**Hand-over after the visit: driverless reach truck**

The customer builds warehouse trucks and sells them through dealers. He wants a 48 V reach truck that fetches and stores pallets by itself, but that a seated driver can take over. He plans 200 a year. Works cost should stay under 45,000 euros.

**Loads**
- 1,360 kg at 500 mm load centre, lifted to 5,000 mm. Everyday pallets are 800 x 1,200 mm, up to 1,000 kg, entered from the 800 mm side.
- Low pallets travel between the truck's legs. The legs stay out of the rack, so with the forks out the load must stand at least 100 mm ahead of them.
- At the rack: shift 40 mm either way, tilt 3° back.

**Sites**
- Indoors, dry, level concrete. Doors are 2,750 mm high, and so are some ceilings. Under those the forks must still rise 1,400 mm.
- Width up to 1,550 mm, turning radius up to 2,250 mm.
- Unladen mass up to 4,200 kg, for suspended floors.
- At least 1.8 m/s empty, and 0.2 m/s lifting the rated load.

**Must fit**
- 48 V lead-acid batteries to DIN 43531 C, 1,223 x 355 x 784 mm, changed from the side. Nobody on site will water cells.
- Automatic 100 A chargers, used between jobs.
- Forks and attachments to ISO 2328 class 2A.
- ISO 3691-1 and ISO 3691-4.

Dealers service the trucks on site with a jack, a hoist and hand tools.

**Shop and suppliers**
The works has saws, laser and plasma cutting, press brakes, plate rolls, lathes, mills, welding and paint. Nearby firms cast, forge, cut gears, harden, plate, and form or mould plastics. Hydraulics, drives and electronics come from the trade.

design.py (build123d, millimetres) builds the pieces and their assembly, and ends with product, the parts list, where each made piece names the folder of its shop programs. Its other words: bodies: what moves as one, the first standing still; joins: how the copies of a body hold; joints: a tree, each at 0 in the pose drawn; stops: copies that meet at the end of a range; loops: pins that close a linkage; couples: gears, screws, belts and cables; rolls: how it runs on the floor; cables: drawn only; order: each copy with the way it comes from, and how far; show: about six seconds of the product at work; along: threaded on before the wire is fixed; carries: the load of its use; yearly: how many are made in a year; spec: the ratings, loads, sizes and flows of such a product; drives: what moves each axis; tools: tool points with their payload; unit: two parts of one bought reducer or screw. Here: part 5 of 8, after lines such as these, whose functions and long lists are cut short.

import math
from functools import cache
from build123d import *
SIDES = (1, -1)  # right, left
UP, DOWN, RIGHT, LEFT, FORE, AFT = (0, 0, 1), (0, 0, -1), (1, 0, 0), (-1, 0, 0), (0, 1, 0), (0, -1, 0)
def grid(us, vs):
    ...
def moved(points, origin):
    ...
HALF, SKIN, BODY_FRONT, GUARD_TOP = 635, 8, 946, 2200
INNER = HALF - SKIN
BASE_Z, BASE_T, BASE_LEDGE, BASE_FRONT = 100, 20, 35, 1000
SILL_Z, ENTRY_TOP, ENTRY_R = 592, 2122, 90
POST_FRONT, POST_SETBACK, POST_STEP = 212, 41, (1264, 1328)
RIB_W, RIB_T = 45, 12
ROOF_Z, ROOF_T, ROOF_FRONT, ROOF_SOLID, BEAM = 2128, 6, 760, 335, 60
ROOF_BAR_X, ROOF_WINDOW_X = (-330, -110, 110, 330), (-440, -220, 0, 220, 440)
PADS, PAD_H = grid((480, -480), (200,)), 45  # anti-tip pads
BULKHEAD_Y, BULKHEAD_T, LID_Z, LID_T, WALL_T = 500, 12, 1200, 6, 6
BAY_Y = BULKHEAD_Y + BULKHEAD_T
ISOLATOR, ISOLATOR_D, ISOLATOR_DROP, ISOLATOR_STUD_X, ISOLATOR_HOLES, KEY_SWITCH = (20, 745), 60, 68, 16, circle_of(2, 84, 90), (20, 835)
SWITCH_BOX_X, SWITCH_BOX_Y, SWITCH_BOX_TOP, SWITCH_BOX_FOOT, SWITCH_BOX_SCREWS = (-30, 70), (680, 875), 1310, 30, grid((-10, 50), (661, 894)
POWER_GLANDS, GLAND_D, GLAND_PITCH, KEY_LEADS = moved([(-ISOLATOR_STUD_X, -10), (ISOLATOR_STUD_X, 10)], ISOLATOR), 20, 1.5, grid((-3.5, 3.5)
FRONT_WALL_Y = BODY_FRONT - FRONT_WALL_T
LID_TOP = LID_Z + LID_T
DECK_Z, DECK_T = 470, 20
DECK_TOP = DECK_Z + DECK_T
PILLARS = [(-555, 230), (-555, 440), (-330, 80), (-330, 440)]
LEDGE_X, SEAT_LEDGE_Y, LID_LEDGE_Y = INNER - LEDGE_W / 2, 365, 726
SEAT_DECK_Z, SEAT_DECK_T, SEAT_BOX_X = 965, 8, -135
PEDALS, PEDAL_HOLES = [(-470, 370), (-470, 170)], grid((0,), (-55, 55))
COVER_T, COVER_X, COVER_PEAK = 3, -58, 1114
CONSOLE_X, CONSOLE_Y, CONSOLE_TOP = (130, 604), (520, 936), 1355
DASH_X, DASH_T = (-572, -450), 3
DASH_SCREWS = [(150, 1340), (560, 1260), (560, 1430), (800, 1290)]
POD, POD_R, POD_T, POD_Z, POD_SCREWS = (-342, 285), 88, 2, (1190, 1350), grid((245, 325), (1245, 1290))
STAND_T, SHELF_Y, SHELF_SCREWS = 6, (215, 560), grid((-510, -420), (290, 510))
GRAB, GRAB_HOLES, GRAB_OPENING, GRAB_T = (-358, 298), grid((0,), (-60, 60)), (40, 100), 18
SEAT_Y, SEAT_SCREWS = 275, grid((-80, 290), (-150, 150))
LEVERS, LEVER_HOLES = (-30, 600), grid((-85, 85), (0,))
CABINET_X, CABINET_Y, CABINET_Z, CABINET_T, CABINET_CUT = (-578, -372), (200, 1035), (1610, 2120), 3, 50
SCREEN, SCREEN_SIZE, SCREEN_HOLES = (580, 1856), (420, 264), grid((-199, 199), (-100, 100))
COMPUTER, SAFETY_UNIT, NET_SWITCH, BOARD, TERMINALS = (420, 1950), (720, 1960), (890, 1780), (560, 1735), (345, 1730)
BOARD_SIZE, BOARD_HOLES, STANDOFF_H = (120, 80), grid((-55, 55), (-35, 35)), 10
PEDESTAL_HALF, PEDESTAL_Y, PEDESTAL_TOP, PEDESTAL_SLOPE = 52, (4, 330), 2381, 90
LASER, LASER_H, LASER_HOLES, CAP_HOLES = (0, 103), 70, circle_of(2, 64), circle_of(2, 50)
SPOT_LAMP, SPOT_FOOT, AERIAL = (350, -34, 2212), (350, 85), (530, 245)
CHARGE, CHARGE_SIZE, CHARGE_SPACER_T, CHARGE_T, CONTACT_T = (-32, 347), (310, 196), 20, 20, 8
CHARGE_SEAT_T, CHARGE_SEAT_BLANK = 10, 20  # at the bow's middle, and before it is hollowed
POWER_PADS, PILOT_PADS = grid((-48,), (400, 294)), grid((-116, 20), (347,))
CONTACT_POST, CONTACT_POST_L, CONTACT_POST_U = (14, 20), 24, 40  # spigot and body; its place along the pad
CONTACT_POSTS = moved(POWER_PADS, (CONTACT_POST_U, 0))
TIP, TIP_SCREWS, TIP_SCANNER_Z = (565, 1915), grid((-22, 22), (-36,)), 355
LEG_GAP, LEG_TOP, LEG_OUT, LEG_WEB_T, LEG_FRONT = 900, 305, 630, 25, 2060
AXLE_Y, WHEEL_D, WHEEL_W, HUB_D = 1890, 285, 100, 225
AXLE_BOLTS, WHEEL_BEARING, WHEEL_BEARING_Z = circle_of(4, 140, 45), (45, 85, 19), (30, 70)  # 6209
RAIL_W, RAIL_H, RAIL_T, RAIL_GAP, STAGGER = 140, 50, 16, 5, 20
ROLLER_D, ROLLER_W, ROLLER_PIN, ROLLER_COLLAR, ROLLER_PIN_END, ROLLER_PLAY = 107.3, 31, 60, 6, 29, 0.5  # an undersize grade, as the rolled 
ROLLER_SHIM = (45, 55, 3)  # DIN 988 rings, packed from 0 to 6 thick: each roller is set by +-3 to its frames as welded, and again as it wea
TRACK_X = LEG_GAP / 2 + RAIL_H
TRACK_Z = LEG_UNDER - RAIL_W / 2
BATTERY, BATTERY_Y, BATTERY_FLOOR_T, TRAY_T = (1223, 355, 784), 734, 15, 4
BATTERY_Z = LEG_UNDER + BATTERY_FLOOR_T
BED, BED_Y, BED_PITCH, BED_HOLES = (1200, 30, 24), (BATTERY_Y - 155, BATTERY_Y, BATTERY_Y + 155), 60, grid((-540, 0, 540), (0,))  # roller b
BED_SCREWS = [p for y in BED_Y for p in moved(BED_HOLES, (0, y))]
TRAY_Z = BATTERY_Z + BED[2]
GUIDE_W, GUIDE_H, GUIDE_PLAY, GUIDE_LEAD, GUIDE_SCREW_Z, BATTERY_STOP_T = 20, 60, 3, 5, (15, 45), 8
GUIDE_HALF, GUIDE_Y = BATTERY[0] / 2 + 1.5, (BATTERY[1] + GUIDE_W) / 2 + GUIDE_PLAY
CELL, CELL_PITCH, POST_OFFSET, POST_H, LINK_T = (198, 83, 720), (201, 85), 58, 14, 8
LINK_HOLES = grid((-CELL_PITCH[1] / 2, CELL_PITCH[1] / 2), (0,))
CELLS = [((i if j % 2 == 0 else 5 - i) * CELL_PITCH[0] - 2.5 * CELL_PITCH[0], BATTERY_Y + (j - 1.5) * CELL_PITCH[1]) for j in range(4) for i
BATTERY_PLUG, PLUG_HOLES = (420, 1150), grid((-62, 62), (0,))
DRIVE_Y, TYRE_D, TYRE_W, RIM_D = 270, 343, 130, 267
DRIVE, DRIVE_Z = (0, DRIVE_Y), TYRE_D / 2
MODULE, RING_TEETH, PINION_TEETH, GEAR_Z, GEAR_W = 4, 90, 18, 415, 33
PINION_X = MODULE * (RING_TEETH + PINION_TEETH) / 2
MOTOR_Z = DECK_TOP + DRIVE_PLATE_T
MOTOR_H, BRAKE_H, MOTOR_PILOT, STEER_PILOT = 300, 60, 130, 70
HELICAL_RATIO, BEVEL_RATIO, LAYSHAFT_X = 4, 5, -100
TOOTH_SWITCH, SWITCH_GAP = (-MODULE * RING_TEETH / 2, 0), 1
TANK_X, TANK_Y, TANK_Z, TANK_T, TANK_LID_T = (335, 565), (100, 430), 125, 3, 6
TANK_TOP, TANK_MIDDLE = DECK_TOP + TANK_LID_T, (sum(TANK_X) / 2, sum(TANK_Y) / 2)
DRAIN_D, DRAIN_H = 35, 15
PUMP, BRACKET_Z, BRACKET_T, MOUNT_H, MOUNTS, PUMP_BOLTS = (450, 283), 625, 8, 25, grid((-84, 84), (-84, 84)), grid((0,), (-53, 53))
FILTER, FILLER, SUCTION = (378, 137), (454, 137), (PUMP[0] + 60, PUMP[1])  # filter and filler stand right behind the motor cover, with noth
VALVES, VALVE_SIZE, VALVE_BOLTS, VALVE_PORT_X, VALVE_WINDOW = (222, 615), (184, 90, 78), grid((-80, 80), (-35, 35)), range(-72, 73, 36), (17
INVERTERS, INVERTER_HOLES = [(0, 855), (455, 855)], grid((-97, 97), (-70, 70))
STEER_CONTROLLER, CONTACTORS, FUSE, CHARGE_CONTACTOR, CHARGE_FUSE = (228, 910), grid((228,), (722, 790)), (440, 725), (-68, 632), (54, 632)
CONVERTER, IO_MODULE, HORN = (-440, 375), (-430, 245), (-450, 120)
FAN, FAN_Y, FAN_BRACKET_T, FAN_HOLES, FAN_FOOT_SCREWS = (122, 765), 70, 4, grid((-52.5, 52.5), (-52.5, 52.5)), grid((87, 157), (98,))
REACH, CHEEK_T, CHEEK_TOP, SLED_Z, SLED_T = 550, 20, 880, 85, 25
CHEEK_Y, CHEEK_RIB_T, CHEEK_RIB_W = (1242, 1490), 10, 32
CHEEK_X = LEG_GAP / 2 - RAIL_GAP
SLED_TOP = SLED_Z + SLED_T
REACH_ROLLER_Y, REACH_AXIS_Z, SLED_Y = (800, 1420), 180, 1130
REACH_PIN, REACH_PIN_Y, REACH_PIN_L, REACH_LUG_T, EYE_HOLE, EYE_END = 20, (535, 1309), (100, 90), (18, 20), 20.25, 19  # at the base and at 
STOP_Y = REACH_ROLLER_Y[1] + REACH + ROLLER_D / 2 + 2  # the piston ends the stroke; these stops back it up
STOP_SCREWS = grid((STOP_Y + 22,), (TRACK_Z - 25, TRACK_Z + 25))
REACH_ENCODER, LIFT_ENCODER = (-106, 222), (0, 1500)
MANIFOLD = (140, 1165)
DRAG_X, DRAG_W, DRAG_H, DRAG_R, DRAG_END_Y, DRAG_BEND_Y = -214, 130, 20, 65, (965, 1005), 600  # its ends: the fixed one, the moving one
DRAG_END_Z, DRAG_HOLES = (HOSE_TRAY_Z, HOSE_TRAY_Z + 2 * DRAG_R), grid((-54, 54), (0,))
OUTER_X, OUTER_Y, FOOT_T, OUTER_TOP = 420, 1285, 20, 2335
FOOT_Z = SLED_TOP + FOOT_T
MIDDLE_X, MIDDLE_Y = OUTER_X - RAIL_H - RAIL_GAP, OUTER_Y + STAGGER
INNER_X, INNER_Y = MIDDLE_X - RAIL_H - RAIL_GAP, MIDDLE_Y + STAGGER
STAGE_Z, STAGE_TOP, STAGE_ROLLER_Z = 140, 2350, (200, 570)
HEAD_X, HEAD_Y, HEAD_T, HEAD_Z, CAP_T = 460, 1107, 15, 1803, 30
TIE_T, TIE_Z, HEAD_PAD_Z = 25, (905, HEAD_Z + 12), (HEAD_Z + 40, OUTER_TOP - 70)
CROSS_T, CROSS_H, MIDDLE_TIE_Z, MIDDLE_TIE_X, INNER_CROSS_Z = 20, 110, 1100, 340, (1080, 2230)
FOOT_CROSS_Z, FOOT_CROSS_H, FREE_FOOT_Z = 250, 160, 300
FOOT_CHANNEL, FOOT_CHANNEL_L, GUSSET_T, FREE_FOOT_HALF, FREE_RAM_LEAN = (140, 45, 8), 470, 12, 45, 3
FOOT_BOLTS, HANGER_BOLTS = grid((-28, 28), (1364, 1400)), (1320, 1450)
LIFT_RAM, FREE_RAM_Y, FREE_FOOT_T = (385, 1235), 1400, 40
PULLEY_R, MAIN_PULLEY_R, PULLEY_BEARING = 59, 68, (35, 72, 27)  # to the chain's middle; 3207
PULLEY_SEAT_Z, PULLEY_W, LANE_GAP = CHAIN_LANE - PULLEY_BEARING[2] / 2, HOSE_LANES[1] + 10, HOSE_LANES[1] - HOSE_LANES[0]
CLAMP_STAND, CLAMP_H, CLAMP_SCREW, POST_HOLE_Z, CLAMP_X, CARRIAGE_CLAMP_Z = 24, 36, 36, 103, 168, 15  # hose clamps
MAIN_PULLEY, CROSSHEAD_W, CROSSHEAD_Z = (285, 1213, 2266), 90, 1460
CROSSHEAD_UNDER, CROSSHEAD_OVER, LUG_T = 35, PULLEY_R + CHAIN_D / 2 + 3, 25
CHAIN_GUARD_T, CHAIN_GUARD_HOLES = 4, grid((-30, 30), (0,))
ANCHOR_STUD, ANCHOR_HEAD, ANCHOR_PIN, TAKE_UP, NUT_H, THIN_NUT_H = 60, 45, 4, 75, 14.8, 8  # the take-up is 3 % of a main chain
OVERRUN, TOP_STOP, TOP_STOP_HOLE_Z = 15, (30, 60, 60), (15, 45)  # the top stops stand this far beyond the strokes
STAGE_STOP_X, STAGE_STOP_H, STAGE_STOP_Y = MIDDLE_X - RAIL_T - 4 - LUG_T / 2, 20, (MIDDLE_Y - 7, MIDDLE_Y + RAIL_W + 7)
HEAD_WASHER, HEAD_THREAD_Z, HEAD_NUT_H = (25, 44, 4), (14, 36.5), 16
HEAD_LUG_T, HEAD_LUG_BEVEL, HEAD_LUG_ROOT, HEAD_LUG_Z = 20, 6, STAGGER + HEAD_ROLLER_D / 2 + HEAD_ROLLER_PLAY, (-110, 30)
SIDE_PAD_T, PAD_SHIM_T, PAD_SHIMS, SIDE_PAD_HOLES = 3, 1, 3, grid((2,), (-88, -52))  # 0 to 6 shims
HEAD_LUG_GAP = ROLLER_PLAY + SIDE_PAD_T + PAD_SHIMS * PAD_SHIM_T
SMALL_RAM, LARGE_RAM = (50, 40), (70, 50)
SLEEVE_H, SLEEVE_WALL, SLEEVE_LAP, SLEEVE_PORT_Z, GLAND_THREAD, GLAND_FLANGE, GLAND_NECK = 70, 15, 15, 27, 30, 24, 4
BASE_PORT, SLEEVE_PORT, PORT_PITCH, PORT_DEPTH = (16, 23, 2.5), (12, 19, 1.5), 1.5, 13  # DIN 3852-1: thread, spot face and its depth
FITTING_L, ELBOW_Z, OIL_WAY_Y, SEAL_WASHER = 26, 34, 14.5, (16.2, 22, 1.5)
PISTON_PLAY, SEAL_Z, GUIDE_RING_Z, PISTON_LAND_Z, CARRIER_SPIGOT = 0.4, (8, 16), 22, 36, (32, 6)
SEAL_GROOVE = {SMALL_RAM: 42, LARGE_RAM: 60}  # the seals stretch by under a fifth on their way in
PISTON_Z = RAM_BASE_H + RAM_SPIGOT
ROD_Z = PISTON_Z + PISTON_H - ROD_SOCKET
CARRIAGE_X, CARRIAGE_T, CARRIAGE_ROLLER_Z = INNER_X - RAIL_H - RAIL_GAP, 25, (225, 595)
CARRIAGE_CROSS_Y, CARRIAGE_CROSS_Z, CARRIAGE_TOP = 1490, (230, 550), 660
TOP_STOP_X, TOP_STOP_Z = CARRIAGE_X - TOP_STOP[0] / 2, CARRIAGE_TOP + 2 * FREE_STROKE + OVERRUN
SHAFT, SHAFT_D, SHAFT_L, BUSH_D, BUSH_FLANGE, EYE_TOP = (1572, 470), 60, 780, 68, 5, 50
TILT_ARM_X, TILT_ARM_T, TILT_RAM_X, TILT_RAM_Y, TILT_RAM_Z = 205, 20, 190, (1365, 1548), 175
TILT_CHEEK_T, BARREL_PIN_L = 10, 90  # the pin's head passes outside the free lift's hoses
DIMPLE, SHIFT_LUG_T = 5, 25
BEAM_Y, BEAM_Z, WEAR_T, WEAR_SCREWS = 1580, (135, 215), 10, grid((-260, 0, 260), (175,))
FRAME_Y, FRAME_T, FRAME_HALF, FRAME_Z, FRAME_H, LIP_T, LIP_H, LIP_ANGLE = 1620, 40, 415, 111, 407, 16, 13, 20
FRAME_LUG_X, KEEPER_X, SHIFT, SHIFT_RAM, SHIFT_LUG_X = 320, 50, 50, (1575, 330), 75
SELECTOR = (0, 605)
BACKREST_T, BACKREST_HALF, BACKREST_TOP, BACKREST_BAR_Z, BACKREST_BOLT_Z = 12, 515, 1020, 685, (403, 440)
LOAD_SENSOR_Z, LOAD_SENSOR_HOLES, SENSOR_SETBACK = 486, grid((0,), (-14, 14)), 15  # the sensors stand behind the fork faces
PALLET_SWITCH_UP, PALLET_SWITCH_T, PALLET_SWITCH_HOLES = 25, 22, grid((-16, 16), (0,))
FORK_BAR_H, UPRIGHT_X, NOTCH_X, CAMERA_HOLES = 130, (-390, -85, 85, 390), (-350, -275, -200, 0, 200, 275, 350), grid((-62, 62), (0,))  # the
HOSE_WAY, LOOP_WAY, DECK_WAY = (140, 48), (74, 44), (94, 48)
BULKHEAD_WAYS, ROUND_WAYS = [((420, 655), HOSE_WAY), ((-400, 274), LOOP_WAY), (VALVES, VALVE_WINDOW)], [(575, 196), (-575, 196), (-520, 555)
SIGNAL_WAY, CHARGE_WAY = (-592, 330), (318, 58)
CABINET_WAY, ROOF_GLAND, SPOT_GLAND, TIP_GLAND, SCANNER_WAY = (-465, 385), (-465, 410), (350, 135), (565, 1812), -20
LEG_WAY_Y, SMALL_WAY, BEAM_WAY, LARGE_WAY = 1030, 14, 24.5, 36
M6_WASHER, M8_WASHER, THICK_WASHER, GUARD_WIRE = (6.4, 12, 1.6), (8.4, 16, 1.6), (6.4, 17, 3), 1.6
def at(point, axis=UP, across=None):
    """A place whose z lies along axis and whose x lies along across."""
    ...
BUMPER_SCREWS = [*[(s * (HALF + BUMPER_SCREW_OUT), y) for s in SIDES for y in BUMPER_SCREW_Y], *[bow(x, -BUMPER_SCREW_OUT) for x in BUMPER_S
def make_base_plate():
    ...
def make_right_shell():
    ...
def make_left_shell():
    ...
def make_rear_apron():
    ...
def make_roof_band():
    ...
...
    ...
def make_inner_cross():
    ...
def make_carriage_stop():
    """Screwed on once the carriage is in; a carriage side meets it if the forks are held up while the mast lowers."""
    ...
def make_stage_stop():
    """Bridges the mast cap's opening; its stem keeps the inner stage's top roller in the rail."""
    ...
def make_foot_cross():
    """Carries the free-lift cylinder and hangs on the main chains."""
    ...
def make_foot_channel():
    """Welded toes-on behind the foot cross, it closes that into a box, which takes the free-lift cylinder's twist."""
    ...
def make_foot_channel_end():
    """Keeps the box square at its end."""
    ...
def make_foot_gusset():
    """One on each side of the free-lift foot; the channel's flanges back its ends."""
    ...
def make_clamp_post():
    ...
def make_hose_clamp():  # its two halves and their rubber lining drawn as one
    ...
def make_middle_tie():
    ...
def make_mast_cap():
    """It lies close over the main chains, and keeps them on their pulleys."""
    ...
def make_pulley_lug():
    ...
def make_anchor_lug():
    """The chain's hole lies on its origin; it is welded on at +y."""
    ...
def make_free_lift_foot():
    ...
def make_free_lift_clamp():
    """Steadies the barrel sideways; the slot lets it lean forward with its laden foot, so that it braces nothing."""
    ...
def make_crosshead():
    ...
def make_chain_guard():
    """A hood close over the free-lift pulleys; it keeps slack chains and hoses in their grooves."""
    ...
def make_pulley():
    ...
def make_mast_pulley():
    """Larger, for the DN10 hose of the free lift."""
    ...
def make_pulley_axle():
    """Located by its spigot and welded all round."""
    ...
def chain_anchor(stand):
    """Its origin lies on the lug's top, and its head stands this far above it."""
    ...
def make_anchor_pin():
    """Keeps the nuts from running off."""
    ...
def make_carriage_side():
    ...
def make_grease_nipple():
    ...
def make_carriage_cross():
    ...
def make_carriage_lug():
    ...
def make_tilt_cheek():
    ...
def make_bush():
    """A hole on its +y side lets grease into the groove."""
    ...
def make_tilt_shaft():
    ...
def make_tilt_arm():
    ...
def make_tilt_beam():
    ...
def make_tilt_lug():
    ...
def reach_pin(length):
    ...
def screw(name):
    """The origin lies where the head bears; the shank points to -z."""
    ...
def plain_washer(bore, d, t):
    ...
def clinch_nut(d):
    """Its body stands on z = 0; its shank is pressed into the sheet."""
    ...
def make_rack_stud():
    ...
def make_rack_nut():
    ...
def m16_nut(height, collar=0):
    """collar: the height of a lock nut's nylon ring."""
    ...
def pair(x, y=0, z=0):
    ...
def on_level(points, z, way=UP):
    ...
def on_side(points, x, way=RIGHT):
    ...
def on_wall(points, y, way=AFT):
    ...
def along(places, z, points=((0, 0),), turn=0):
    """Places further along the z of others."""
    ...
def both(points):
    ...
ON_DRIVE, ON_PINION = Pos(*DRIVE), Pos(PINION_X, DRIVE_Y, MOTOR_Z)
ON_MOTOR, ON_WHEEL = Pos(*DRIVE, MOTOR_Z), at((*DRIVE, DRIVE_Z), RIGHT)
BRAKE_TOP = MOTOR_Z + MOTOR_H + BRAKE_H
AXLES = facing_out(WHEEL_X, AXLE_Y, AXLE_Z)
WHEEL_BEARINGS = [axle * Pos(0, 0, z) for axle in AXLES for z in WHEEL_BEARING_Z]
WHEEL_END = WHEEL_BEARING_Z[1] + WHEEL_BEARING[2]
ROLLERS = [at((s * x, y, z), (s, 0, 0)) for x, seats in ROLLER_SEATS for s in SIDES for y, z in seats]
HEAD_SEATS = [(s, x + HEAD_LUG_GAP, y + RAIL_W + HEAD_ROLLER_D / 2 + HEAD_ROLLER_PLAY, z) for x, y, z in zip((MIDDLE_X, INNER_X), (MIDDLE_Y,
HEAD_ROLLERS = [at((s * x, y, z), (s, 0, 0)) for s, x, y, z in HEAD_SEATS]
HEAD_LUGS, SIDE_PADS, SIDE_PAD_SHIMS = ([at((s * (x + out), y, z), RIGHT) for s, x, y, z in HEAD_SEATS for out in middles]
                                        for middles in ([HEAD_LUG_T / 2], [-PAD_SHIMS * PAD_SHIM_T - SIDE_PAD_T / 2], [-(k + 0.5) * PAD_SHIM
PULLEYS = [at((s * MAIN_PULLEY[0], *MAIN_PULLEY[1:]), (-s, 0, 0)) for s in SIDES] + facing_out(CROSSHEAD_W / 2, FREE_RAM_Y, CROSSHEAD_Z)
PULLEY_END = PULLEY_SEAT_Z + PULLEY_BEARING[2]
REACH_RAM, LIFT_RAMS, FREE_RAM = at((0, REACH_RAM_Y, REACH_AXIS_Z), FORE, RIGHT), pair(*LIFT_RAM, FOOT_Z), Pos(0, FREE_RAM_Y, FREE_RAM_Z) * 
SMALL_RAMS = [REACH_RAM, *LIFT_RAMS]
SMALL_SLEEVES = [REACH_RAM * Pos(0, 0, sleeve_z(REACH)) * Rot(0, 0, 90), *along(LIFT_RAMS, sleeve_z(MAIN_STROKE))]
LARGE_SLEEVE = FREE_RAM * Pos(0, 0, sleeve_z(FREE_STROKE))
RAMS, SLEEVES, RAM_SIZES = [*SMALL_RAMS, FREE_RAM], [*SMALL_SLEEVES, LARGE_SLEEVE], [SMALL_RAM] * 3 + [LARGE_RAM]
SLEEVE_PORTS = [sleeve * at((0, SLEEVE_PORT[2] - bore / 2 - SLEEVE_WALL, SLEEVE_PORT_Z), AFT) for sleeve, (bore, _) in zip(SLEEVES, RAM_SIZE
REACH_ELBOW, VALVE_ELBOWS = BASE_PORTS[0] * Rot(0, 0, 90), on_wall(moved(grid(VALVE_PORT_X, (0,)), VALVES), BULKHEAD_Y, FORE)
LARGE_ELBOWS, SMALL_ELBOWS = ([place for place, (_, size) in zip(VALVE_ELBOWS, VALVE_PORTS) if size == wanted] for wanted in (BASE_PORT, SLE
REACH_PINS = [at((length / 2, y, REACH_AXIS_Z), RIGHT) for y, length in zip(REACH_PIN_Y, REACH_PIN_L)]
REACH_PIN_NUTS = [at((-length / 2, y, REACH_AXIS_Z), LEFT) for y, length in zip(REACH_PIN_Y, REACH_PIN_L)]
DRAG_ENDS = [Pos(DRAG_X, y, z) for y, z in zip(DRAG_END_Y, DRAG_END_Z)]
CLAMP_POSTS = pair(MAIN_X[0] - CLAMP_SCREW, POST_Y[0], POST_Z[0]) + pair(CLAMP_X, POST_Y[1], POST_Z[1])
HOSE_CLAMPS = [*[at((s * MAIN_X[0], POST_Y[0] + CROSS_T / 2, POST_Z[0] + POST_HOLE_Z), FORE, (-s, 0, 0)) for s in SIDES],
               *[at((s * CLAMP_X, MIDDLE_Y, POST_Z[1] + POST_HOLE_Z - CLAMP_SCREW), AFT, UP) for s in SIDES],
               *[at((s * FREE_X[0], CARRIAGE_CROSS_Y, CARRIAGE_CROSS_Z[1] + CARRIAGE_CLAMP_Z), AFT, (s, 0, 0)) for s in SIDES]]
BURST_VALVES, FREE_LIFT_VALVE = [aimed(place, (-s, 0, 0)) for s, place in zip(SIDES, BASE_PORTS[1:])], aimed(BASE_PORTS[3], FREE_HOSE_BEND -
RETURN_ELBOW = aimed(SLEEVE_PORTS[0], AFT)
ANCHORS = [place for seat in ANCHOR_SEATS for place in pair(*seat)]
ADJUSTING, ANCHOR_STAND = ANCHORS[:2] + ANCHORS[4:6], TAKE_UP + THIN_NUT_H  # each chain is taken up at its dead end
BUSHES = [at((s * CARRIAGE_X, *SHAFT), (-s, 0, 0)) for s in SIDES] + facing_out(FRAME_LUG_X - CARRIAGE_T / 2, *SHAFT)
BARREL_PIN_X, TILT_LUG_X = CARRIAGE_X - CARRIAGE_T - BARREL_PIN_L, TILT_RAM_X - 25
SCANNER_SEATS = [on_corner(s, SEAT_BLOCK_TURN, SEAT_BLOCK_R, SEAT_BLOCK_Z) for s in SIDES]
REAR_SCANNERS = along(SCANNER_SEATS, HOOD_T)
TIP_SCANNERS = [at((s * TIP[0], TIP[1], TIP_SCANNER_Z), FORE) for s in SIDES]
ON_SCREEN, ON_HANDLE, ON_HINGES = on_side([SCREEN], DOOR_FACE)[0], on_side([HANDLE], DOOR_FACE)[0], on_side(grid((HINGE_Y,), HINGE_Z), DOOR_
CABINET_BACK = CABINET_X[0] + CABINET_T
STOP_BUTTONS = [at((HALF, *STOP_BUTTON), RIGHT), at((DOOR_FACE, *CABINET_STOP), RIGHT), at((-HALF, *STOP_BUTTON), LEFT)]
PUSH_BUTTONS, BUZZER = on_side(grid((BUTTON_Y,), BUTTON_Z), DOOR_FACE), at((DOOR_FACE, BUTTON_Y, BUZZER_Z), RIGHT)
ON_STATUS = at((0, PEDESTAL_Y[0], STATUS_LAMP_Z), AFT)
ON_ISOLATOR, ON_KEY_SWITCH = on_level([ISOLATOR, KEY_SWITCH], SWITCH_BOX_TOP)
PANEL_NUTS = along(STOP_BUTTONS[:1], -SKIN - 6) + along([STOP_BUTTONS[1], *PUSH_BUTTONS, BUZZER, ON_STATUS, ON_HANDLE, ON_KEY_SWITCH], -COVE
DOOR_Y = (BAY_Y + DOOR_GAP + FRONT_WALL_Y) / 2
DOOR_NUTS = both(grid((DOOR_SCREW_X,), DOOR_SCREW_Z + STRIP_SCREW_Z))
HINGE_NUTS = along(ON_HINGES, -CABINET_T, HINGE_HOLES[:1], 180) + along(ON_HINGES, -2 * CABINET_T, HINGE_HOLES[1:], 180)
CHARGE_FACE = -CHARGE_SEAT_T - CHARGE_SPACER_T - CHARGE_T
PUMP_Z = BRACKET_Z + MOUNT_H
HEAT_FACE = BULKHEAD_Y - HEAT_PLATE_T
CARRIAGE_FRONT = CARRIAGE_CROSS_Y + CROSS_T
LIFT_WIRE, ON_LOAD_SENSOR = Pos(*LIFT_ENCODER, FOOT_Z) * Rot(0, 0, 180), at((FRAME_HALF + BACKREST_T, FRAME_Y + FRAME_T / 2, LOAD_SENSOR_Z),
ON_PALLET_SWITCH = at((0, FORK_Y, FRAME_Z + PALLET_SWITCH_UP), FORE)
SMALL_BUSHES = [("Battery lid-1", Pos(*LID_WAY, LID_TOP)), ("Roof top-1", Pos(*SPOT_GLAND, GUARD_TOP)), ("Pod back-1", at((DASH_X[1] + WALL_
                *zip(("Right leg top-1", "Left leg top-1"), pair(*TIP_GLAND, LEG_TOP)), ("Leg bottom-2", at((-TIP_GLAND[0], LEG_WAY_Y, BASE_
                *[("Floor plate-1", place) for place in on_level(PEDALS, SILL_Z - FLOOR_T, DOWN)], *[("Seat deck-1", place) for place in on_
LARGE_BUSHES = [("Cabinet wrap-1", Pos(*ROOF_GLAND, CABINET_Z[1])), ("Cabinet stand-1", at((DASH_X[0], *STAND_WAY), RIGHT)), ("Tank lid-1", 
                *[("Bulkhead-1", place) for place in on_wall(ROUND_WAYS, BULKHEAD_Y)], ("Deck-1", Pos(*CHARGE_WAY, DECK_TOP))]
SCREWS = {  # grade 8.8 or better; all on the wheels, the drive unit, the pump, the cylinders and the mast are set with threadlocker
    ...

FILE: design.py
    "Stop screw": ("ISO4762 M12x40", [p for s in SIDES for p in on_side(STOP_SCREWS, s * (TRACK_X - RAIL_T - 25), (-s, 0, 0))]),
    "Foot screw": ("ISO4762 M16x45", on_level(FOOT_BOLTS, FOOT_Z)),
    "Hanger screw": ("ISO4762 M12x70", on_level(both(grid((CHEEK_X - CHEEK_T / 2,), HANGER_BOLTS)), CHEEK_TOP + 50)),
    "Pulley screw": ("ISO4762 M8x20", along(PULLEYS, PULLEY_END + 5)),
    "Clamp screw": ("ISO4762 M6x50", along(HOSE_CLAMPS, CLAMP_H, [(CLAMP_SCREW, 0)])),
    "Arm screw": ("ISO4026 M10x25", on_level(both([(TILT_ARM_X + TILT_ARM_T / 2, SHAFT[0])]), SHAFT[1] + SHAFT_D / 2 - DIMPLE + 25)),
    "Wear strip screw": ("ISO10642 M6x25", on_wall(WEAR_SCREWS, FRAME_Y - 1, FORE)),
    "Shift screw": ("ISO4762 M12x40", on_side([SHIFT_RAM], -TILT_ARM_X - TILT_ARM_T, LEFT) + on_side([SHIFT_RAM], SHIFT_LUG_X + SHIFT_LUG_T)),
    "Selector screw": ("ISO4762 M6x16", on_wall(moved(ears(220), SELECTOR), CARRIAGE_FRONT + 4, FORE)),
    "Backrest screw": ("ISO4762 M12x30", [p for s in SIDES for p in on_side(grid((FRAME_Y + FRAME_T / 2,), BACKREST_BOLT_Z), s * (FRAME_HALF + BACKREST_T), (s, 0, 0))]),
    "Camera screw": ("ISO4762 M6x16", on_level(moved(CAMERA_HOLES, (0, FRAME_Y + FRAME_T / 2)), BACKREST_BAR_Z + 4)),
    "Grab bar screw": ("ISO7380 M6x16", on_level(moved(GRAB_HOLES, GRAB), CABINET_Z[0])),
    "Manifold screw": ("ISO4762 M6x16", on_level(moved(ears(60), MANIFOLD), SLED_TOP + 4)),
    "Load sensor screw": ("ISO4762 M5x35", along([ON_LOAD_SENSOR], 24, LOAD_SENSOR_HOLES)),
    "Bumper screw": ("ISO7380 M6x30", on_level(BUMPER_SCREWS, BASE_Z)),
    "Roller bar screw": ("ISO4762 M6x16", on_level(BED_SCREWS, BATTERY_Z + 4)),
    "Isolator screw": ("ISO7380 M6x12", along([ON_ISOLATOR], 4, ISOLATOR_HOLES)),
    "Switch box screw": ("ISO7380 M6x10", on_level(SWITCH_BOX_SCREWS, LID_TOP + COVER_T)),
    "Side pad screw": ("ISO4762 M6x20", [at((s * (x - HEAD_LUG_GAP + ROLLER_PLAY), y + u, z + v), (-s, 0, 0)) for s, x, y, z in HEAD_SEATS for u, v in SIDE_PAD_HOLES]),
    "Lug screw": ("ISO4762 M8x16", on_wall(CONTACT_POSTS, CHARGE_FACE + CONTACT_POST_L + M8_WASHER[2], FORE)),
    "Drag end screw": ("ISO4762 M5x25", along(DRAG_ENDS, DRAG_H, DRAG_HOLES)),
    "Chain guard screw": ("ISO4762 M8x16", on_level(moved(CHAIN_GUARD_HOLES, (0, FREE_RAM_Y)), CROSSHEAD_Z + CROSSHEAD_OVER + CHAIN_GUARD_T)),
    "Carriage stop screw": ("ISO4762 M12x80", on_wall(both(moved(grid((0,), TOP_STOP_HOLE_Z), (TOP_STOP_X, TOP_STOP_Z))), INNER_Y + TOP_STOP[1], FORE)),
    "Stage stop screw": ("ISO4762 M12x45", on_level(both(grid((STAGE_STOP_X,), STAGE_STOP_Y)), STAGE_TOP + CAP_T + STAGE_STOP_H)),
    "Pallet switch screw": ("ISO4762 M5x25", along([ON_PALLET_SWITCH], PALLET_SWITCH_T - 5, PALLET_SWITCH_HOLES)),
}


def copies(part, places):
    return [place * part for place in places]


def screws(name):
    return copies(screw(SCREWS[name][0]), SCREWS[name][1])


if __name__ == "__main__":
    here, turned_round = Location(), Rot(0, 0, 180)
    assembly = Compound(children=[
        here * make_base_plate(),  # Base plate-1
        here * make_bulkhead(),  # Bulkhead-1
        here * make_deck(),  # Deck-1
        here * make_right_shell(),  # Right shell-1
        here * make_left_shell(),  # Left shell-1
        here * make_rear_apron(),  # Rear apron-1
        here * make_roof_band(),  # Roof band-1
        *copies(make_post_rib(), [Pos(INNER, POST_FRONT - RIB_T / 2), Pos(-INNER, POST_FRONT - RIB_T / 2) * turned_round]),  # Post rib
        here * make_roof_plate(),  # Roof plate-1
        here * make_roof_top(),  # Roof top-1
        *copies(make_roof_side_beam(), [at((s * (INNER - BEAM / 2), ROOF_SOLID - BEAM, ROOF_Z + ROOF_T + BEAM / 2), FORE) for s in SIDES]),  # Roof side beam
        *copies(make_roof_cross_beam(), on_side(grid((ROOF_SOLID - BEAM / 2, ROOF_FRONT - BEAM / 2), (ROOF_Z + ROOF_T + BEAM / 2,)), BEAM - INNER)),  # Roof cross beam
        *copies(make_roof_bar(), [Pos(x, 0, ROOF_Z + ROOF_T) for x in ROOF_BAR_X]),  # Roof bar
        *copies(make_beam_plug(), [at((s * (INNER - BEAM / 2), ROOF_FRONT, ROOF_Z + ROOF_T + BEAM / 2), FORE) for s in SIDES]),  # Beam plug
        *copies(cable_bush(SMALL_WAY), [place for _, place in SMALL_BUSHES]),  # Small cable bush
        *copies(cable_bush(LARGE_WAY), [place for _, place in LARGE_BUSHES]),  # Large cable bush
        at((ROOF_GLAND[0], ROOF_SOLID, ROOF_Z + ROOF_T + BEAM / 2), FORE) * cable_bush(BEAM_WAY, BEAM + 2),  # Beam sleeve-1
        at((*CABINET_WAY, CABINET_Z[0] - STAND_T), DOWN) * cable_bush(LARGE_WAY, STAND_T + CABINET_T + 2),  # Shelf sleeve-1
        on_wall([BULKHEAD_WAYS[0][0]], BAY_Y, FORE)[0] * way_liner(HOSE_WAY, BULKHEAD_T),  # Hose liner-1
        on_wall([BULKHEAD_WAYS[1][0]], BULKHEAD_Y)[0] * way_liner(LOOP_WAY, BULKHEAD_T),  # Loop liner-1
        Pos(*SIGNAL_WAY, DECK_TOP) * Rot(0, 0, 90) * way_liner(DECK_WAY, DECK_T),  # Deck liner-1
        here * make_step_wall(),  # Step wall-1
        here * make_step_tread(),  # Step tread-1
        here * make_cover_frame(),  # Cover frame-1
        here * make_battery_floor(),  # Battery floor-1

        *copies(make_battery_guide(), [Pos(0, BATTERY_Y, BATTERY_Z) * turn * Pos(0, GUIDE_Y) for turn in (here, turned_round)]),  # Battery guide
        *copies(make_roller_bar(), on_level(grid((0,), BED_Y), BATTERY_Z)),  # Roller bar
        *copies(make_reach_lug(), pair((REACH_PIN_L[0] - REACH_LUG_T[0]) / 2, REACH_PIN_Y[0], REACH_AXIS_Z)),  # Reach lug
        here * make_hose_tray(),  # Hose tray-1
        *copies(make_battery_stop(), pair(GUIDE_HALF + BATTERY_STOP_T / 2, BATTERY_Y, BATTERY_Z)),  # Battery stop
        here * make_front_wall(),  # Front wall-1
        *copies(make_ledge(), [*pair(LEDGE_X, LID_LEDGE_Y, LID_Z), Pos(LEDGE_X, SEAT_LEDGE_Y, SEAT_DECK_Z - SEAT_DECK_T)]),  # Ledge
        *copies(make_floor_pillar(), on_level(PILLARS, DECK_TOP)),  # Floor pillar
        *copies(make_scanner_seat(), SCANNER_SEATS),  # Scanner seat
        *copies(make_leg_web(), pair(TRACK_X + LEG_WEB_T / 2)),  # Leg web
        *copies(make_reach_track(), [at((s * TRACK_X, BAY_Y, TRACK_Z), FORE, (s, 0, 0)) for s in SIDES]),  # Reach track
        *copies(make_leg_skin(), pair(LEG_OUT - SKIN / 2)),  # Leg skin
        *copies(make_leg_bottom(), [Pos(TRACK_X, 0), Pos(-LEG_OUT, 0)]),  # Leg bottom
        here * make_right_leg_top(),  # Right leg top-1
        here * make_left_leg_top(),  # Left leg top-1
        *copies(make_anti_tip_pad(), on_level(PADS, BASE_Z - BASE_T)),  # Anti-tip pad
        here * make_bumper(),  # Bumper edge-1
        here * make_bumper_rail(),  # Bumper rail-1
        *copies(make_stub_axle(), AXLES),  # Stub axle
        *copies(make_wheel_hub(), AXLES),  # Wheel hub
        *copies(make_load_tyre(), along(AXLES, 5)),  # Load tyre
        *copies(tyre_band(HUB_D, WHEEL_W), along(AXLES, 5)),  # Load tyre band
        *copies(bearing_ring(WHEEL_BEARING, False), WHEEL_BEARINGS),  # Wheel bearing inner
        *copies(bearing_ring(WHEEL_BEARING, True), WHEEL_BEARINGS),  # Wheel bearing outer
        *copies(make_wheel_spacer(), along(AXLES, WHEEL_BEARING_Z[0] + WHEEL_BEARING[2])),  # Wheel spacer
        *copies(make_wheel_washer(), along(AXLES, WHEEL_END)),  # Wheel washer
        ON_DRIVE * make_drive_plate(),  # Drive plate-1
        ON_DRIVE * make_slewing_outer_ring(),  # Slewing outer ring-1
        ON_DRIVE * make_slewing_inner_ring(),  # Slewing inner ring-1
        ON_DRIVE * make_ring_gear(),  # Ring gear-1
        Pos(PINION_X, DRIVE_Y) * Rot(0, 0, 180 / PINION_TEETH) * make_steering_pinion(),  # Steering pinion-1
        *copies(make_end_washer(), [*along(PULLEYS, PULLEY_END), Pos(PINION_X, DRIVE_Y, GEAR_Z - 5)]),  # End washer
        ON_PINION * make_steering_motor(),  # Steering motor-1
        ON_PINION * Rot(0, 0, 180 / PINION_TEETH) * make_steering_shaft(),  # Steering shaft-1
        ON_DRIVE * make_gearbox_housing(),  # Gearbox housing-1
        ON_DRIVE * make_gearbox_input(),  # Gearbox input-1
        Pos(LAYSHAFT_X, DRIVE_Y) * make_gearbox_layshaft(),  # Gearbox layshaft-1
        ON_WHEEL * make_gearbox_output(),  # Gearbox output-1
        ON_WHEEL * make_drive_rim(),  # Drive rim-1
        ON_WHEEL * Pos(0, 0, -TYRE_W / 2) * make_drive_tyre(),  # Drive tyre-1
        ON_WHEEL * Pos(0, 0, -TYRE_W / 2) * tyre_band(RIM_D, TYRE_W),  # Drive tyre band-1
        ON_MOTOR * make_traction_stator(),  # Traction stator-1
        ON_MOTOR * make_traction_rotor(),  # Traction rotor-1
        Pos(*DRIVE, MOTOR_Z + MOTOR_H) * make_brake_body(),  # Brake body-1
        Pos(*DRIVE, MOTOR_Z + MOTOR_H) * make_brake_disc(),  # Brake disc-1
        Pos(*DRIVE, BRAKE_TOP) * make_motor_encoder(),  # Motor encoder-1
        ON_MOTOR * Pos(*TOOTH_SWITCH) * make_tooth_switch(),  # Tooth switch-1
        here * make_fan_bracket(),  # Fan bracket-1
        on_wall([FAN], FAN_Y)[0] * make_fan(),  # Fan-1
        on_wall([FAN], FAN_Y - 25)[0] * make_fan_guard(),  # Fan guard-1
        *copies(make_tank_body(), [Pos(*TANK_MIDDLE) * turn for turn in (here, turned_round)]),  # Tank body
        *copies(make_tank_end(), [Pos(TANK_X[0] + 4, 0), Pos(TANK_X[1] - TANK_T - 4, 0)]),  # Tank end
        here * make_tank_lid(),  # Tank lid-1
        Pos(*TANK_MIDDLE, TANK_Z) * make_drain_boss(),  # Drain boss-1
        at((*TANK_MIDDLE, TANK_Z - DRAIN_H), DOWN) * make_drain_plug(),  # Drain plug-1
        here * make_pump_bracket(),  # Pump bracket-1
        *copies(make_rubber_mount(), on_level(moved(MOUNTS, PUMP), BRACKET_Z)),  # Rubber mount
        Pos(*PUMP, PUMP_Z) * Rot(0, 0, 90) * make_pump_motor(),  # Pump motor-1
        Pos(*PUMP, PUMP_Z) * make_gear_pump(),  # Gear pump-1
        Pos(*FILTER, TANK_TOP) * make_return_filter(),  # Return filter-1
        Pos(*FILLER, TANK_TOP) * make_filler_cap(),  # Filler cap-1
        on_wall([VALVES], BULKHEAD_Y)[0] * make_valve_block(),  # Valve block-1
        *copies(elbow(BASE_PORT), LARGE_ELBOWS),  # Large elbow
        *copies(elbow(SLEEVE_PORT), SMALL_ELBOWS),  # Small elbow
        here * make_controller_plate(),  # Controller plate-1
        *copies(make_inverter(), on_wall(INVERTERS, HEAT_FACE)),  # Motor controller
        on_wall([STEER_CONTROLLER], HEAT_FACE)[0] * cased_unit(110, 70, 45, 7),  # Steering controller-1
        *copies(stud_unit(64, 56), on_wall(CONTACTORS, HEAT_FACE)),  # Main contactor
        on_wall([FUSE], HEAT_FACE)[0] * stud_unit(36, 56),  # Main fuse-1
        on_wall([CHARGE_CONTACTOR], HEAT_FACE)[0] * stud_unit(60, 56),  # Charging contactor-1
        on_wall([CHARGE_FUSE], HEAT_FACE)[0] * stud_unit(36, 56),  # Charging fuse-1
        Pos(*CONVERTER, DECK_TOP) * cased_unit(160, 100, 50, 9),  # Converter-1
        Pos(*IO_MODULE, DECK_TOP) * cased_unit(160, 80, 36),  # Chassis module-1
        Pos(*HORN, DECK_TOP) * make_horn(),  # Horn-1
        *copies(make_battery_tray(), [Pos(0, BATTERY_Y, TRAY_Z) * turn for turn in (here, turned_round)]),  # Battery tray
        *copies(make_battery_end(), pair((BATTERY[0] - TRAY_T) / 2, BATTERY_Y, TRAY_Z)),  # Battery end
        *copies(make_cell(), on_level(CELLS, TRAY_Z + TRAY_T)),  # Cell
        *copies(make_cell_link(), link_places()),  # Cell link
        *copies(make_pole_screw(), along(link_places(), LINK_T, LINK_HOLES)),  # Pole screw
        on_wall([BATTERY_PLUG], BAY_Y, FORE)[0] * make_battery_plug(),  # Battery plug-1
        here * make_motor_cover(),  # Motor cover-1
        *copies(make_battery_door(), [Pos(HALF, DOOR_Y), Pos(-HALF, DOOR_Y) * turned_round]),  # Battery door
        *copies(make_battery_strip(), [Pos(HALF, DOOR_Y), Pos(-HALF, DOOR_Y) * turned_round]),  # Battery strip
        *copies(clinch_nut(6), on_wall(DOOR_NUTS, FRONT_WALL_Y - COVER_T)),  # Door nut
        here * make_battery_lid(),  # Battery lid-1
        *copies(cable_gland([(0, 0)], 14), on_level(POWER_GLANDS, LID_TOP)),  # Power gland
        Pos(*KEY_SWITCH, LID_TOP) * cable_gland(KEY_LEADS, 5),  # Key gland-1
        here * make_switch_box(),  # Switch box-1
        *copies(make_switch_box_side(), [Pos(SWITCH_BOX_X[0], 0), Pos(SWITCH_BOX_X[1] - COVER_T, 0)]),  # Switch box side
        *copies(clinch_nut(6), along([ON_ISOLATOR], -COVER_T, ISOLATOR_HOLES, 180)),  # Isolator nut
        ON_ISOLATOR * make_isolator(),  # Battery isolator-1
        ON_KEY_SWITCH * make_key_switch(),  # Key switch-1
        here * make_console(),  # Console-1
        Pos(0, CONSOLE_Y[0]) * make_console_end(),  # Console end-1
        Pos(0, CONSOLE_Y[1] - COVER_T) * make_console_vent(),  # Console vent-1
        here * make_floor_plate(),  # Floor plate-1
        here * make_floor_mat(),  # Floor mat-1
        here * make_kick_panel(),  # Kick panel-1
        here * make_seat_wall(),  # Seat wall-1
        here * make_seat_deck(),  # Seat deck-1
        here * make_side_trim(),  # Side trim-1
        Pos(0, SEAT_Y, SEAT_DECK_Z) * make_seat(),  # Seat-1
        *copies(make_pedal(), on_level(PEDALS, SILL_Z)),  # Pedal
        Pos(*LEVERS, LID_TOP) * make_lever_unit(),  # Lever unit-1
        here * make_cabinet_stand(),  # Cabinet stand-1
        *copies(make_dash_pillar(), on_side(DASH_SCREWS, DASH_X[0])),  # Dash pillar
        *copies(make_pod_spacer(), on_side(POD_SCREWS, DASH_X[0])),  # Pod spacer
        Pos(*GRAB, CABINET_Z[0] - STAND_T) * make_grab_bar(),  # Grab bar-1
        here * make_dashboard(),  # Dashboard-1
        here * make_pod_wall(),  # Pod wall-1
        here * make_pod_top(),  # Pod top-1
        here * make_pod_back(),  # Pod back-1
        Pos(*POD, POD_Z[1] - 3) * make_steering_sensor(),  # Steering sensor-1
        Pos(*POD, POD_Z[1] - 3) * make_steering_wheel(),  # Steering wheel-1
        *copies(make_stop_button(), STOP_BUTTONS),  # Stop button
        *copies(make_push_button(), PUSH_BUTTONS),  # Push button
        BUZZER * make_push_button(),  # Buzzer-1
        *copies(make_panel_nut(), PANEL_NUTS),  # Panel nut
        here * make_cabinet_wrap(),  # Cabinet wrap-1
        here * make_cabinet_back(),  # Cabinet back-1
        here * make_cabinet_front(),  # Cabinet front-1
        here * make_cabinet_floor(),  # Cabinet floor-1
        here * make_cabinet_hanger(),  # Cabinet hanger-1
        here * make_cabinet_door(),  # Cabinet door-1
        ON_SCREEN * make_screen_bezel(),  # Touch screen-1
        ON_SCREEN * make_screen_glass(),  # Screen glass-1
        ON_HANDLE * make_door_handle(),  # Door handle-1
        ON_HANDLE * make_door_lever(),  # Door lever-1
        ON_HANDLE * make_door_cam(),  # Door cam-1
        *copies(make_door_hinge(), ON_HINGES),  # Door hinge
        *copies(make_hinge_leaf(), ON_HINGES),  # Hinge leaf
        *copies(clinch_nut(6), HINGE_NUTS),  # Hinge nut
        *copies(clinch_nut(4), along([ON_SCREEN], -CABINET_T, SCREEN_HOLES, 180)),  # Screen nut
        *copies(make_rack_stud(), on_side(RACK_STUDS, CABINET_X[0])),  # Rack stud
        *copies(make_rack_nut(), on_side(RACK_STUDS, CABINET_BACK + 4)),  # Rack nut
        on_side([COMPUTER], CABINET_BACK)[0] * cased_unit(230, 170, 75, 15),  # Computer-1
        on_side([SAFETY_UNIT], CABINET_BACK)[0] * cased_unit(160, 100, 90),  # Safety controller-1
        on_side([NET_SWITCH], CABINET_BACK)[0] * cased_unit(80, 100, 60),  # Network switch-1
        on_side([TERMINALS], CABINET_BACK)[0] * cased_unit(100, 50, 40),  # Terminal block-1
        on_side([BOARD], CABINET_X[0] + STANDOFF_H)[0] * make_interface_board(),  # Interface board-1
        *copies(make_standoff(), on_side(moved(BOARD_HOLES, BOARD), CABINET_X[0])),  # Standoff
        here * make_pedestal_foot(),  # Pedestal foot-1
        here * make_pedestal_wrap(),  # Pedestal wrap-1
        *copies(make_pedestal_side(), pair(PEDESTAL_HALF - COVER_T / 2)),  # Pedestal side
        Pos(*LASER, PEDESTAL_TOP) * make_navigation_laser(),  # Navigation laser-1
        Pos(*LASER, PEDESTAL_TOP + LASER_H) * make_laser_cap(),  # Laser cap-1
        ON_STATUS * make_status_lamp(),  # Status lamp-1
        here * make_spot_lamp(),  # Spot lamp-1
        here * make_spot_lens(),  # Spot lens-1
        Pos(*AERIAL, GUARD_TOP) * make_aerial(),  # Aerial-1
        *copies(make_scanner(), [*REAR_SCANNERS, *TIP_SCANNERS]),  # Scanner
        *copies(make_rear_hood(), REAR_SCANNERS),  # Rear hood
        *copies(make_tip_hood(), TIP_SCANNERS),  # Tip hood
        *copies(make_tip_tray(), pair(*TIP, LEG_TOP)),  # Tip tray
        Pos(0, CHARGE_SEAT_BLANK - CHARGE_SEAT_T) * make_charging_seat(),  # Charging seat-1
        Pos(0, -CHARGE_SEAT_T) * make_charging_spacer(),  # Charging spacer-1
        Pos(0, CHARGE_FACE + CHARGE_T) * make_charging_plate(),  # Charging plate-1
        *copies(make_power_contact(), on_wall(POWER_PADS, CHARGE_FACE)),  # Power contact
        *copies(make_contact_post(), on_wall(CONTACT_POSTS, CHARGE_FACE, FORE)),  # Contact post
        *copies(make_pilot_contact(), on_wall(PILOT_PADS, CHARGE_FACE)),  # Pilot contact
        REACH_RAM * make_reach_base(),  # Reach base-1
        *copies(make_small_base(), LIFT_RAMS),  # Small base
        *copies(make_small_sleeve(), SMALL_SLEEVES),  # Small sleeve
        *copies(make_small_gland(), along(SMALL_SLEEVES, SLEEVE_H)),  # Small gland
        *copies(make_small_piston(), along(SMALL_RAMS, PISTON_Z)),  # Small piston
        *copies(guide_ring(SMALL_RAM), along(SMALL_RAMS, PISTON_Z + GUIDE_RING_Z + 0.1)),  # Small guide ring
        *copies(make_small_seal_carrier(), along(SMALL_RAMS, PISTON_Z)),  # Small seal carrier
        *copies(seal(SEAL_GROOVE[SMALL_RAM], SMALL_RAM[0] + 1.5, 7), along(SMALL_RAMS, PISTON_Z + SEAL_Z[0] + 0.5)),  # Small piston seal
        *copies(seal(SMALL_RAM[1] - 1.2, SMALL_RAM[1] + 8, 6), along(SMALL_SLEEVES, SLEEVE_H + 3.5)),  # Small rod seal
        *copies(wiper(SMALL_RAM), along(SMALL_SLEEVES, SLEEVE_H)),  # Small wiper
        *copies(gland_ring(SMALL_RAM), along(SMALL_SLEEVES, SLEEVE_H - GLAND_NECK / 2)),  # Small gland ring
        FREE_RAM * make_large_base(),  # Large base-1
        LARGE_SLEEVE * make_large_sleeve(),  # Large sleeve-1
        LARGE_SLEEVE * Pos(0, 0, SLEEVE_H) * make_large_gland(),  # Large gland-1
        FREE_RAM * Pos(0, 0, PISTON_Z) * make_large_piston(),  # Large piston-1
        FREE_RAM * Pos(0, 0, PISTON_Z + GUIDE_RING_Z + 0.1) * guide_ring(LARGE_RAM),  # Large guide ring-1
        FREE_RAM * Pos(0, 0, PISTON_Z) * make_large_seal_carrier(),  # Large seal carrier-1
        FREE_RAM * Pos(0, 0, PISTON_Z + SEAL_Z[0] + 0.5) * seal(SEAL_GROOVE[LARGE_RAM], LARGE_RAM[0] + 1.5, 7),  # Large piston seal-1
        LARGE_SLEEVE * Pos(0, 0, SLEEVE_H + 3.5) * seal(LARGE_RAM[1] - 1.2, LARGE_RAM[1] + 8, 6),  # Large rod seal-1
        LARGE_SLEEVE * Pos(0, 0, SLEEVE_H) * wiper(LARGE_RAM),  # Large wiper-1
        LARGE_SLEEVE * Pos(0, 0, SLEEVE_H - GLAND_NECK / 2) * gland_ring(LARGE_RAM),  # Large gland ring-1
        *copies(plain_washer(*SEAL_WASHER), along(RAMS, PISTON_Z + 18 - SEAL_WASHER[2])),  # Sealing washer
        REACH_ELBOW * elbow(BASE_PORT),  # Reach fitting-1
        RETURN_ELBOW * elbow(SLEEVE_PORT),  # Return fitting-1
        *copies(elbow(BASE_PORT, 14), BURST_VALVES),  # Burst valve
        FREE_LIFT_VALVE * elbow(BASE_PORT, 14),  # Free-lift burst valve-1
        *copies(make_breather(), SLEEVE_PORTS[1:]),  # Breather
        REACH_RAM * make_reach_barrel(),  # Reach barrel-1
        REACH_RAM * Pos(0, 0, ROD_Z) * make_reach_rod(),  # Reach rod-1
        REACH_PINS[0] * reach_pin(REACH_PIN_L[0]),  # Base pin-1
        REACH_PINS[1] * reach_pin(REACH_PIN_L[1]),  # Push pin-1
        *copies(m16_nut(NUT_H, 4.8), REACH_PIN_NUTS),  # Pin nut
        *copies(make_lift_barrel(), LIFT_RAMS),  # Lift barrel
        *copies(make_lift_rod(), along(LIFT_RAMS, ROD_Z)),  # Lift rod
        FREE_RAM * make_free_lift_barrel(),  # Free-lift barrel-1
        FREE_RAM * Pos(0, 0, ROD_Z) * make_free_lift_rod(),  # Free-lift rod-1
        *copies(make_roller_pin(), ROLLERS),  # Roller pin
        *copies(plain_washer(*ROLLER_SHIM), along(ROLLERS, ROLLER_COLLAR)),  # Roller shim
        *copies(make_roller(), ROLLERS),  # Roller
        *copies(make_roller_cap(), ROLLERS),  # Roller cap
        *copies(make_reach_cheek(), pair(CHEEK_X - CHEEK_T / 2)),  # Reach cheek
        *copies(make_cheek_rib(), pair(CHEEK_X + CHEEK_RIB_T / 2)),  # Cheek rib

        here * make_reach_floor(),  # Reach floor-1
        here * make_reach_tie(),  # Reach tie-1
        *copies(make_push_plate(), pair((REACH_PIN_L[1] - REACH_LUG_T[1]) / 2)),  # Push plate
        here * make_drag_bracket(),  # Drag bracket-1
        *copies(make_drag_end(), DRAG_ENDS),  # Drag end
        *copies(make_reach_stop(), [Pos(TRACK_X - RAIL_T, STOP_Y, TRACK_Z), Pos(RAIL_T - TRACK_X, STOP_Y, TRACK_Z) * Rot(0, 180, 0)]),  # Reach stop
        at((CHEEK_X, 1395, 437), RIGHT) * make_rating_plate(),  # Rating plate-1
        *copies(make_draw_wire(), [*on_wall([REACH_ENCODER], BAY_Y, FORE), LIFT_WIRE]),  # Draw-wire encoder
        Pos(*MANIFOLD, SLED_TOP) * make_lift_manifold(),  # Lift manifold-1
        here * make_mast_foot(),  # Mast foot-1
        *copies(make_outer_rail(), [at((s * OUTER_X, OUTER_Y + RAIL_W / 2, FOOT_Z), UP, (s, 0, 0)) for s in SIDES]),  # Outer rail
        *copies(make_outer_tie(), [Pos(0, 0, z) for z in TIE_Z]),  # Outer tie
        *copies(make_mast_hanger(), [Pos(OUTER_X + 20, 0), Pos(-OUTER_X - 20, 0, 2 * CHEEK_TOP + 50) * Rot(0, 180, 0)]),  # Mast hanger
        *copies(make_rail_guard(), pair(OUTER_X - 12)),  # Rail guard
        *copies(make_head_pad(), [Pos(x, 0, z) for x in (OUTER_X, HEAD_T - HEAD_X) for z in HEAD_PAD_Z]),  # Head pad
        *copies(make_head_side(), pair(HEAD_X - HEAD_T / 2)),  # Head side
        here * make_head_brace(),  # Head brace-1
        *copies(make_head_lug(), HEAD_LUGS),  # Head lug
        *copies(make_head_stud(), HEAD_ROLLERS),  # Head stud
        *copies(make_head_roller(), HEAD_ROLLERS),  # Head roller
        *copies(plain_washer(*HEAD_WASHER), along(HEAD_ROLLERS, -HEAD_WASHER[2])),  # Head washer
        *copies(make_head_nut(), along(HEAD_ROLLERS, HEAD_LUG_T)),  # Head nut
        *copies(make_side_pad(), SIDE_PADS),  # Side pad
        *copies(make_pad_shim(), SIDE_PAD_SHIMS),  # Pad shim
        *copies(make_right_stage_rail(), [Pos(x, y + RAIL_W / 2, STAGE_Z) for x, y in ((MIDDLE_X, MIDDLE_Y), (INNER_X, INNER_Y))]),  # Right stage rail
        *copies(make_left_stage_rail(), [Pos(-x, y + RAIL_W / 2, STAGE_Z) for x, y in ((MIDDLE_X, MIDDLE_Y), (INNER_X, INNER_Y))]),  # Left stage rail
        Pos(0, MIDDLE_Y, STAGE_Z) * make_middle_cross(),  # Middle cross-1
        here * make_middle_tie(),  # Middle tie-1
        here * make_mast_cap(),  # Mast cap-1
        *copies(make_stage_stop(), pair(STAGE_STOP_X)),  # Stage stop
        *copies(make_pulley_lug(), pair(MAIN_PULLEY[0] + LUG_T / 2)),  # Pulley lug
        Pos(0, INNER_Y, FOOT_CROSS_Z) * make_foot_cross(),  # Foot cross-1
        at((-FOOT_CHANNEL_L / 2, INNER_Y - CROSS_T - FOOT_CHANNEL[1], FOOT_CROSS_Z + FOOT_CROSS_H / 2), RIGHT, AFT) * make_foot_channel(),  # Foot channel-1
        *copies(make_foot_gusset(), pair(FREE_FOOT_HALF + GUSSET_T / 2)),  # Foot gusset
        *copies(make_foot_channel_end(), pair((FOOT_CHANNEL_L - GUSSET_T) / 2, 0, FOOT_CROSS_Z + FOOT_CROSS_H / 2)),  # Foot channel end
        *copies(make_clamp_post(), CLAMP_POSTS),  # Clamp post
        *copies(make_hose_clamp(), HOSE_CLAMPS),  # Hose clamp
        *copies(make_inner_cross(), [Pos(0, INNER_Y, z) for z in INNER_CROSS_Z]),  # Inner cross
        *copies(make_carriage_stop(), pair(TOP_STOP_X, INNER_Y, TOP_STOP_Z)),  # Carriage stop
        *copies(make_anchor_lug(), ANCHORS[2:4]),  # Anchor lug
        here * make_free_lift_foot(),  # Free-lift foot-1
        here * make_free_lift_clamp(),  # Free-lift clamp-1
        Pos(0, FREE_RAM_Y, CROSSHEAD_Z) * make_crosshead(),  # Crosshead-1
        Pos(0, FREE_RAM_Y, CROSSHEAD_Z) * make_chain_guard(),  # Chain guard-1
        *copies(make_mast_pulley(), PULLEYS[:2]),  # Mast pulley
        *copies(make_pulley(), PULLEYS[2:]),  # Pulley
        *copies(bearing_ring(PULLEY_BEARING, False), along(PULLEYS, PULLEY_SEAT_Z)),  # Pulley bearing inner
        *copies(bearing_ring(PULLEY_BEARING, True), along(PULLEYS, PULLEY_SEAT_Z)),  # Pulley bearing outer
        *copies(make_pulley_axle(), PULLEYS),  # Pulley axle
        *copies(chain_anchor(0), ANCHORS[2:4] + ANCHORS[6:]),  # Chain anchor
        *copies(chain_anchor(ANCHOR_STAND), ADJUSTING),  # Adjusting anchor
        *copies(m16_nut(NUT_H), along(ANCHORS, -LUG_T - NUT_H)),  # Anchor nut
        *copies(m16_nut(THIN_NUT_H), along(ANCHORS, -LUG_T - NUT_H - THIN_NUT_H) + ADJUSTING),  # Anchor lock nut
        *copies(make_anchor_pin(), [place * at((0, 0, 6 - ANCHOR_STUD), RIGHT) for place in ANCHORS]),  # Anchor pin
        *copies(make_carriage_side(), pair(CARRIAGE_X - CARRIAGE_T / 2)),  # Carriage side
        *copies(make_carriage_cross(), [Pos(0, CARRIAGE_FRONT, z) for z in CARRIAGE_CROSS_Z]),  # Carriage cross
        *copies(make_carriage_lug(), ANCHORS[6:]),  # Carriage lug
        *copies(make_tilt_cheek(), pair(BARREL_PIN_X + TILT_CHEEK_T / 2)),  # Tilt cheek
        *copies(make_bush(), BUSHES),  # Bush
        *copies(make_grease_nipple(), [place for x in (CARRIAGE_X - CARRIAGE_T / 2, FRAME_LUG_X) for place in pair(x, SHAFT[0], SHAFT[1] + EYE_TOP)]),  # Grease nipple
        at((0, *SHAFT), RIGHT) * make_tilt_shaft(),  # Tilt shaft-1
        *copies(make_tilt_arm(), pair(TILT_ARM_X + TILT_ARM_T / 2)),  # Tilt arm
        here * make_tilt_beam(),  # Tilt beam-1
        *copies(make_tilt_lug(), pair(TILT_LUG_X)),  # Tilt lug
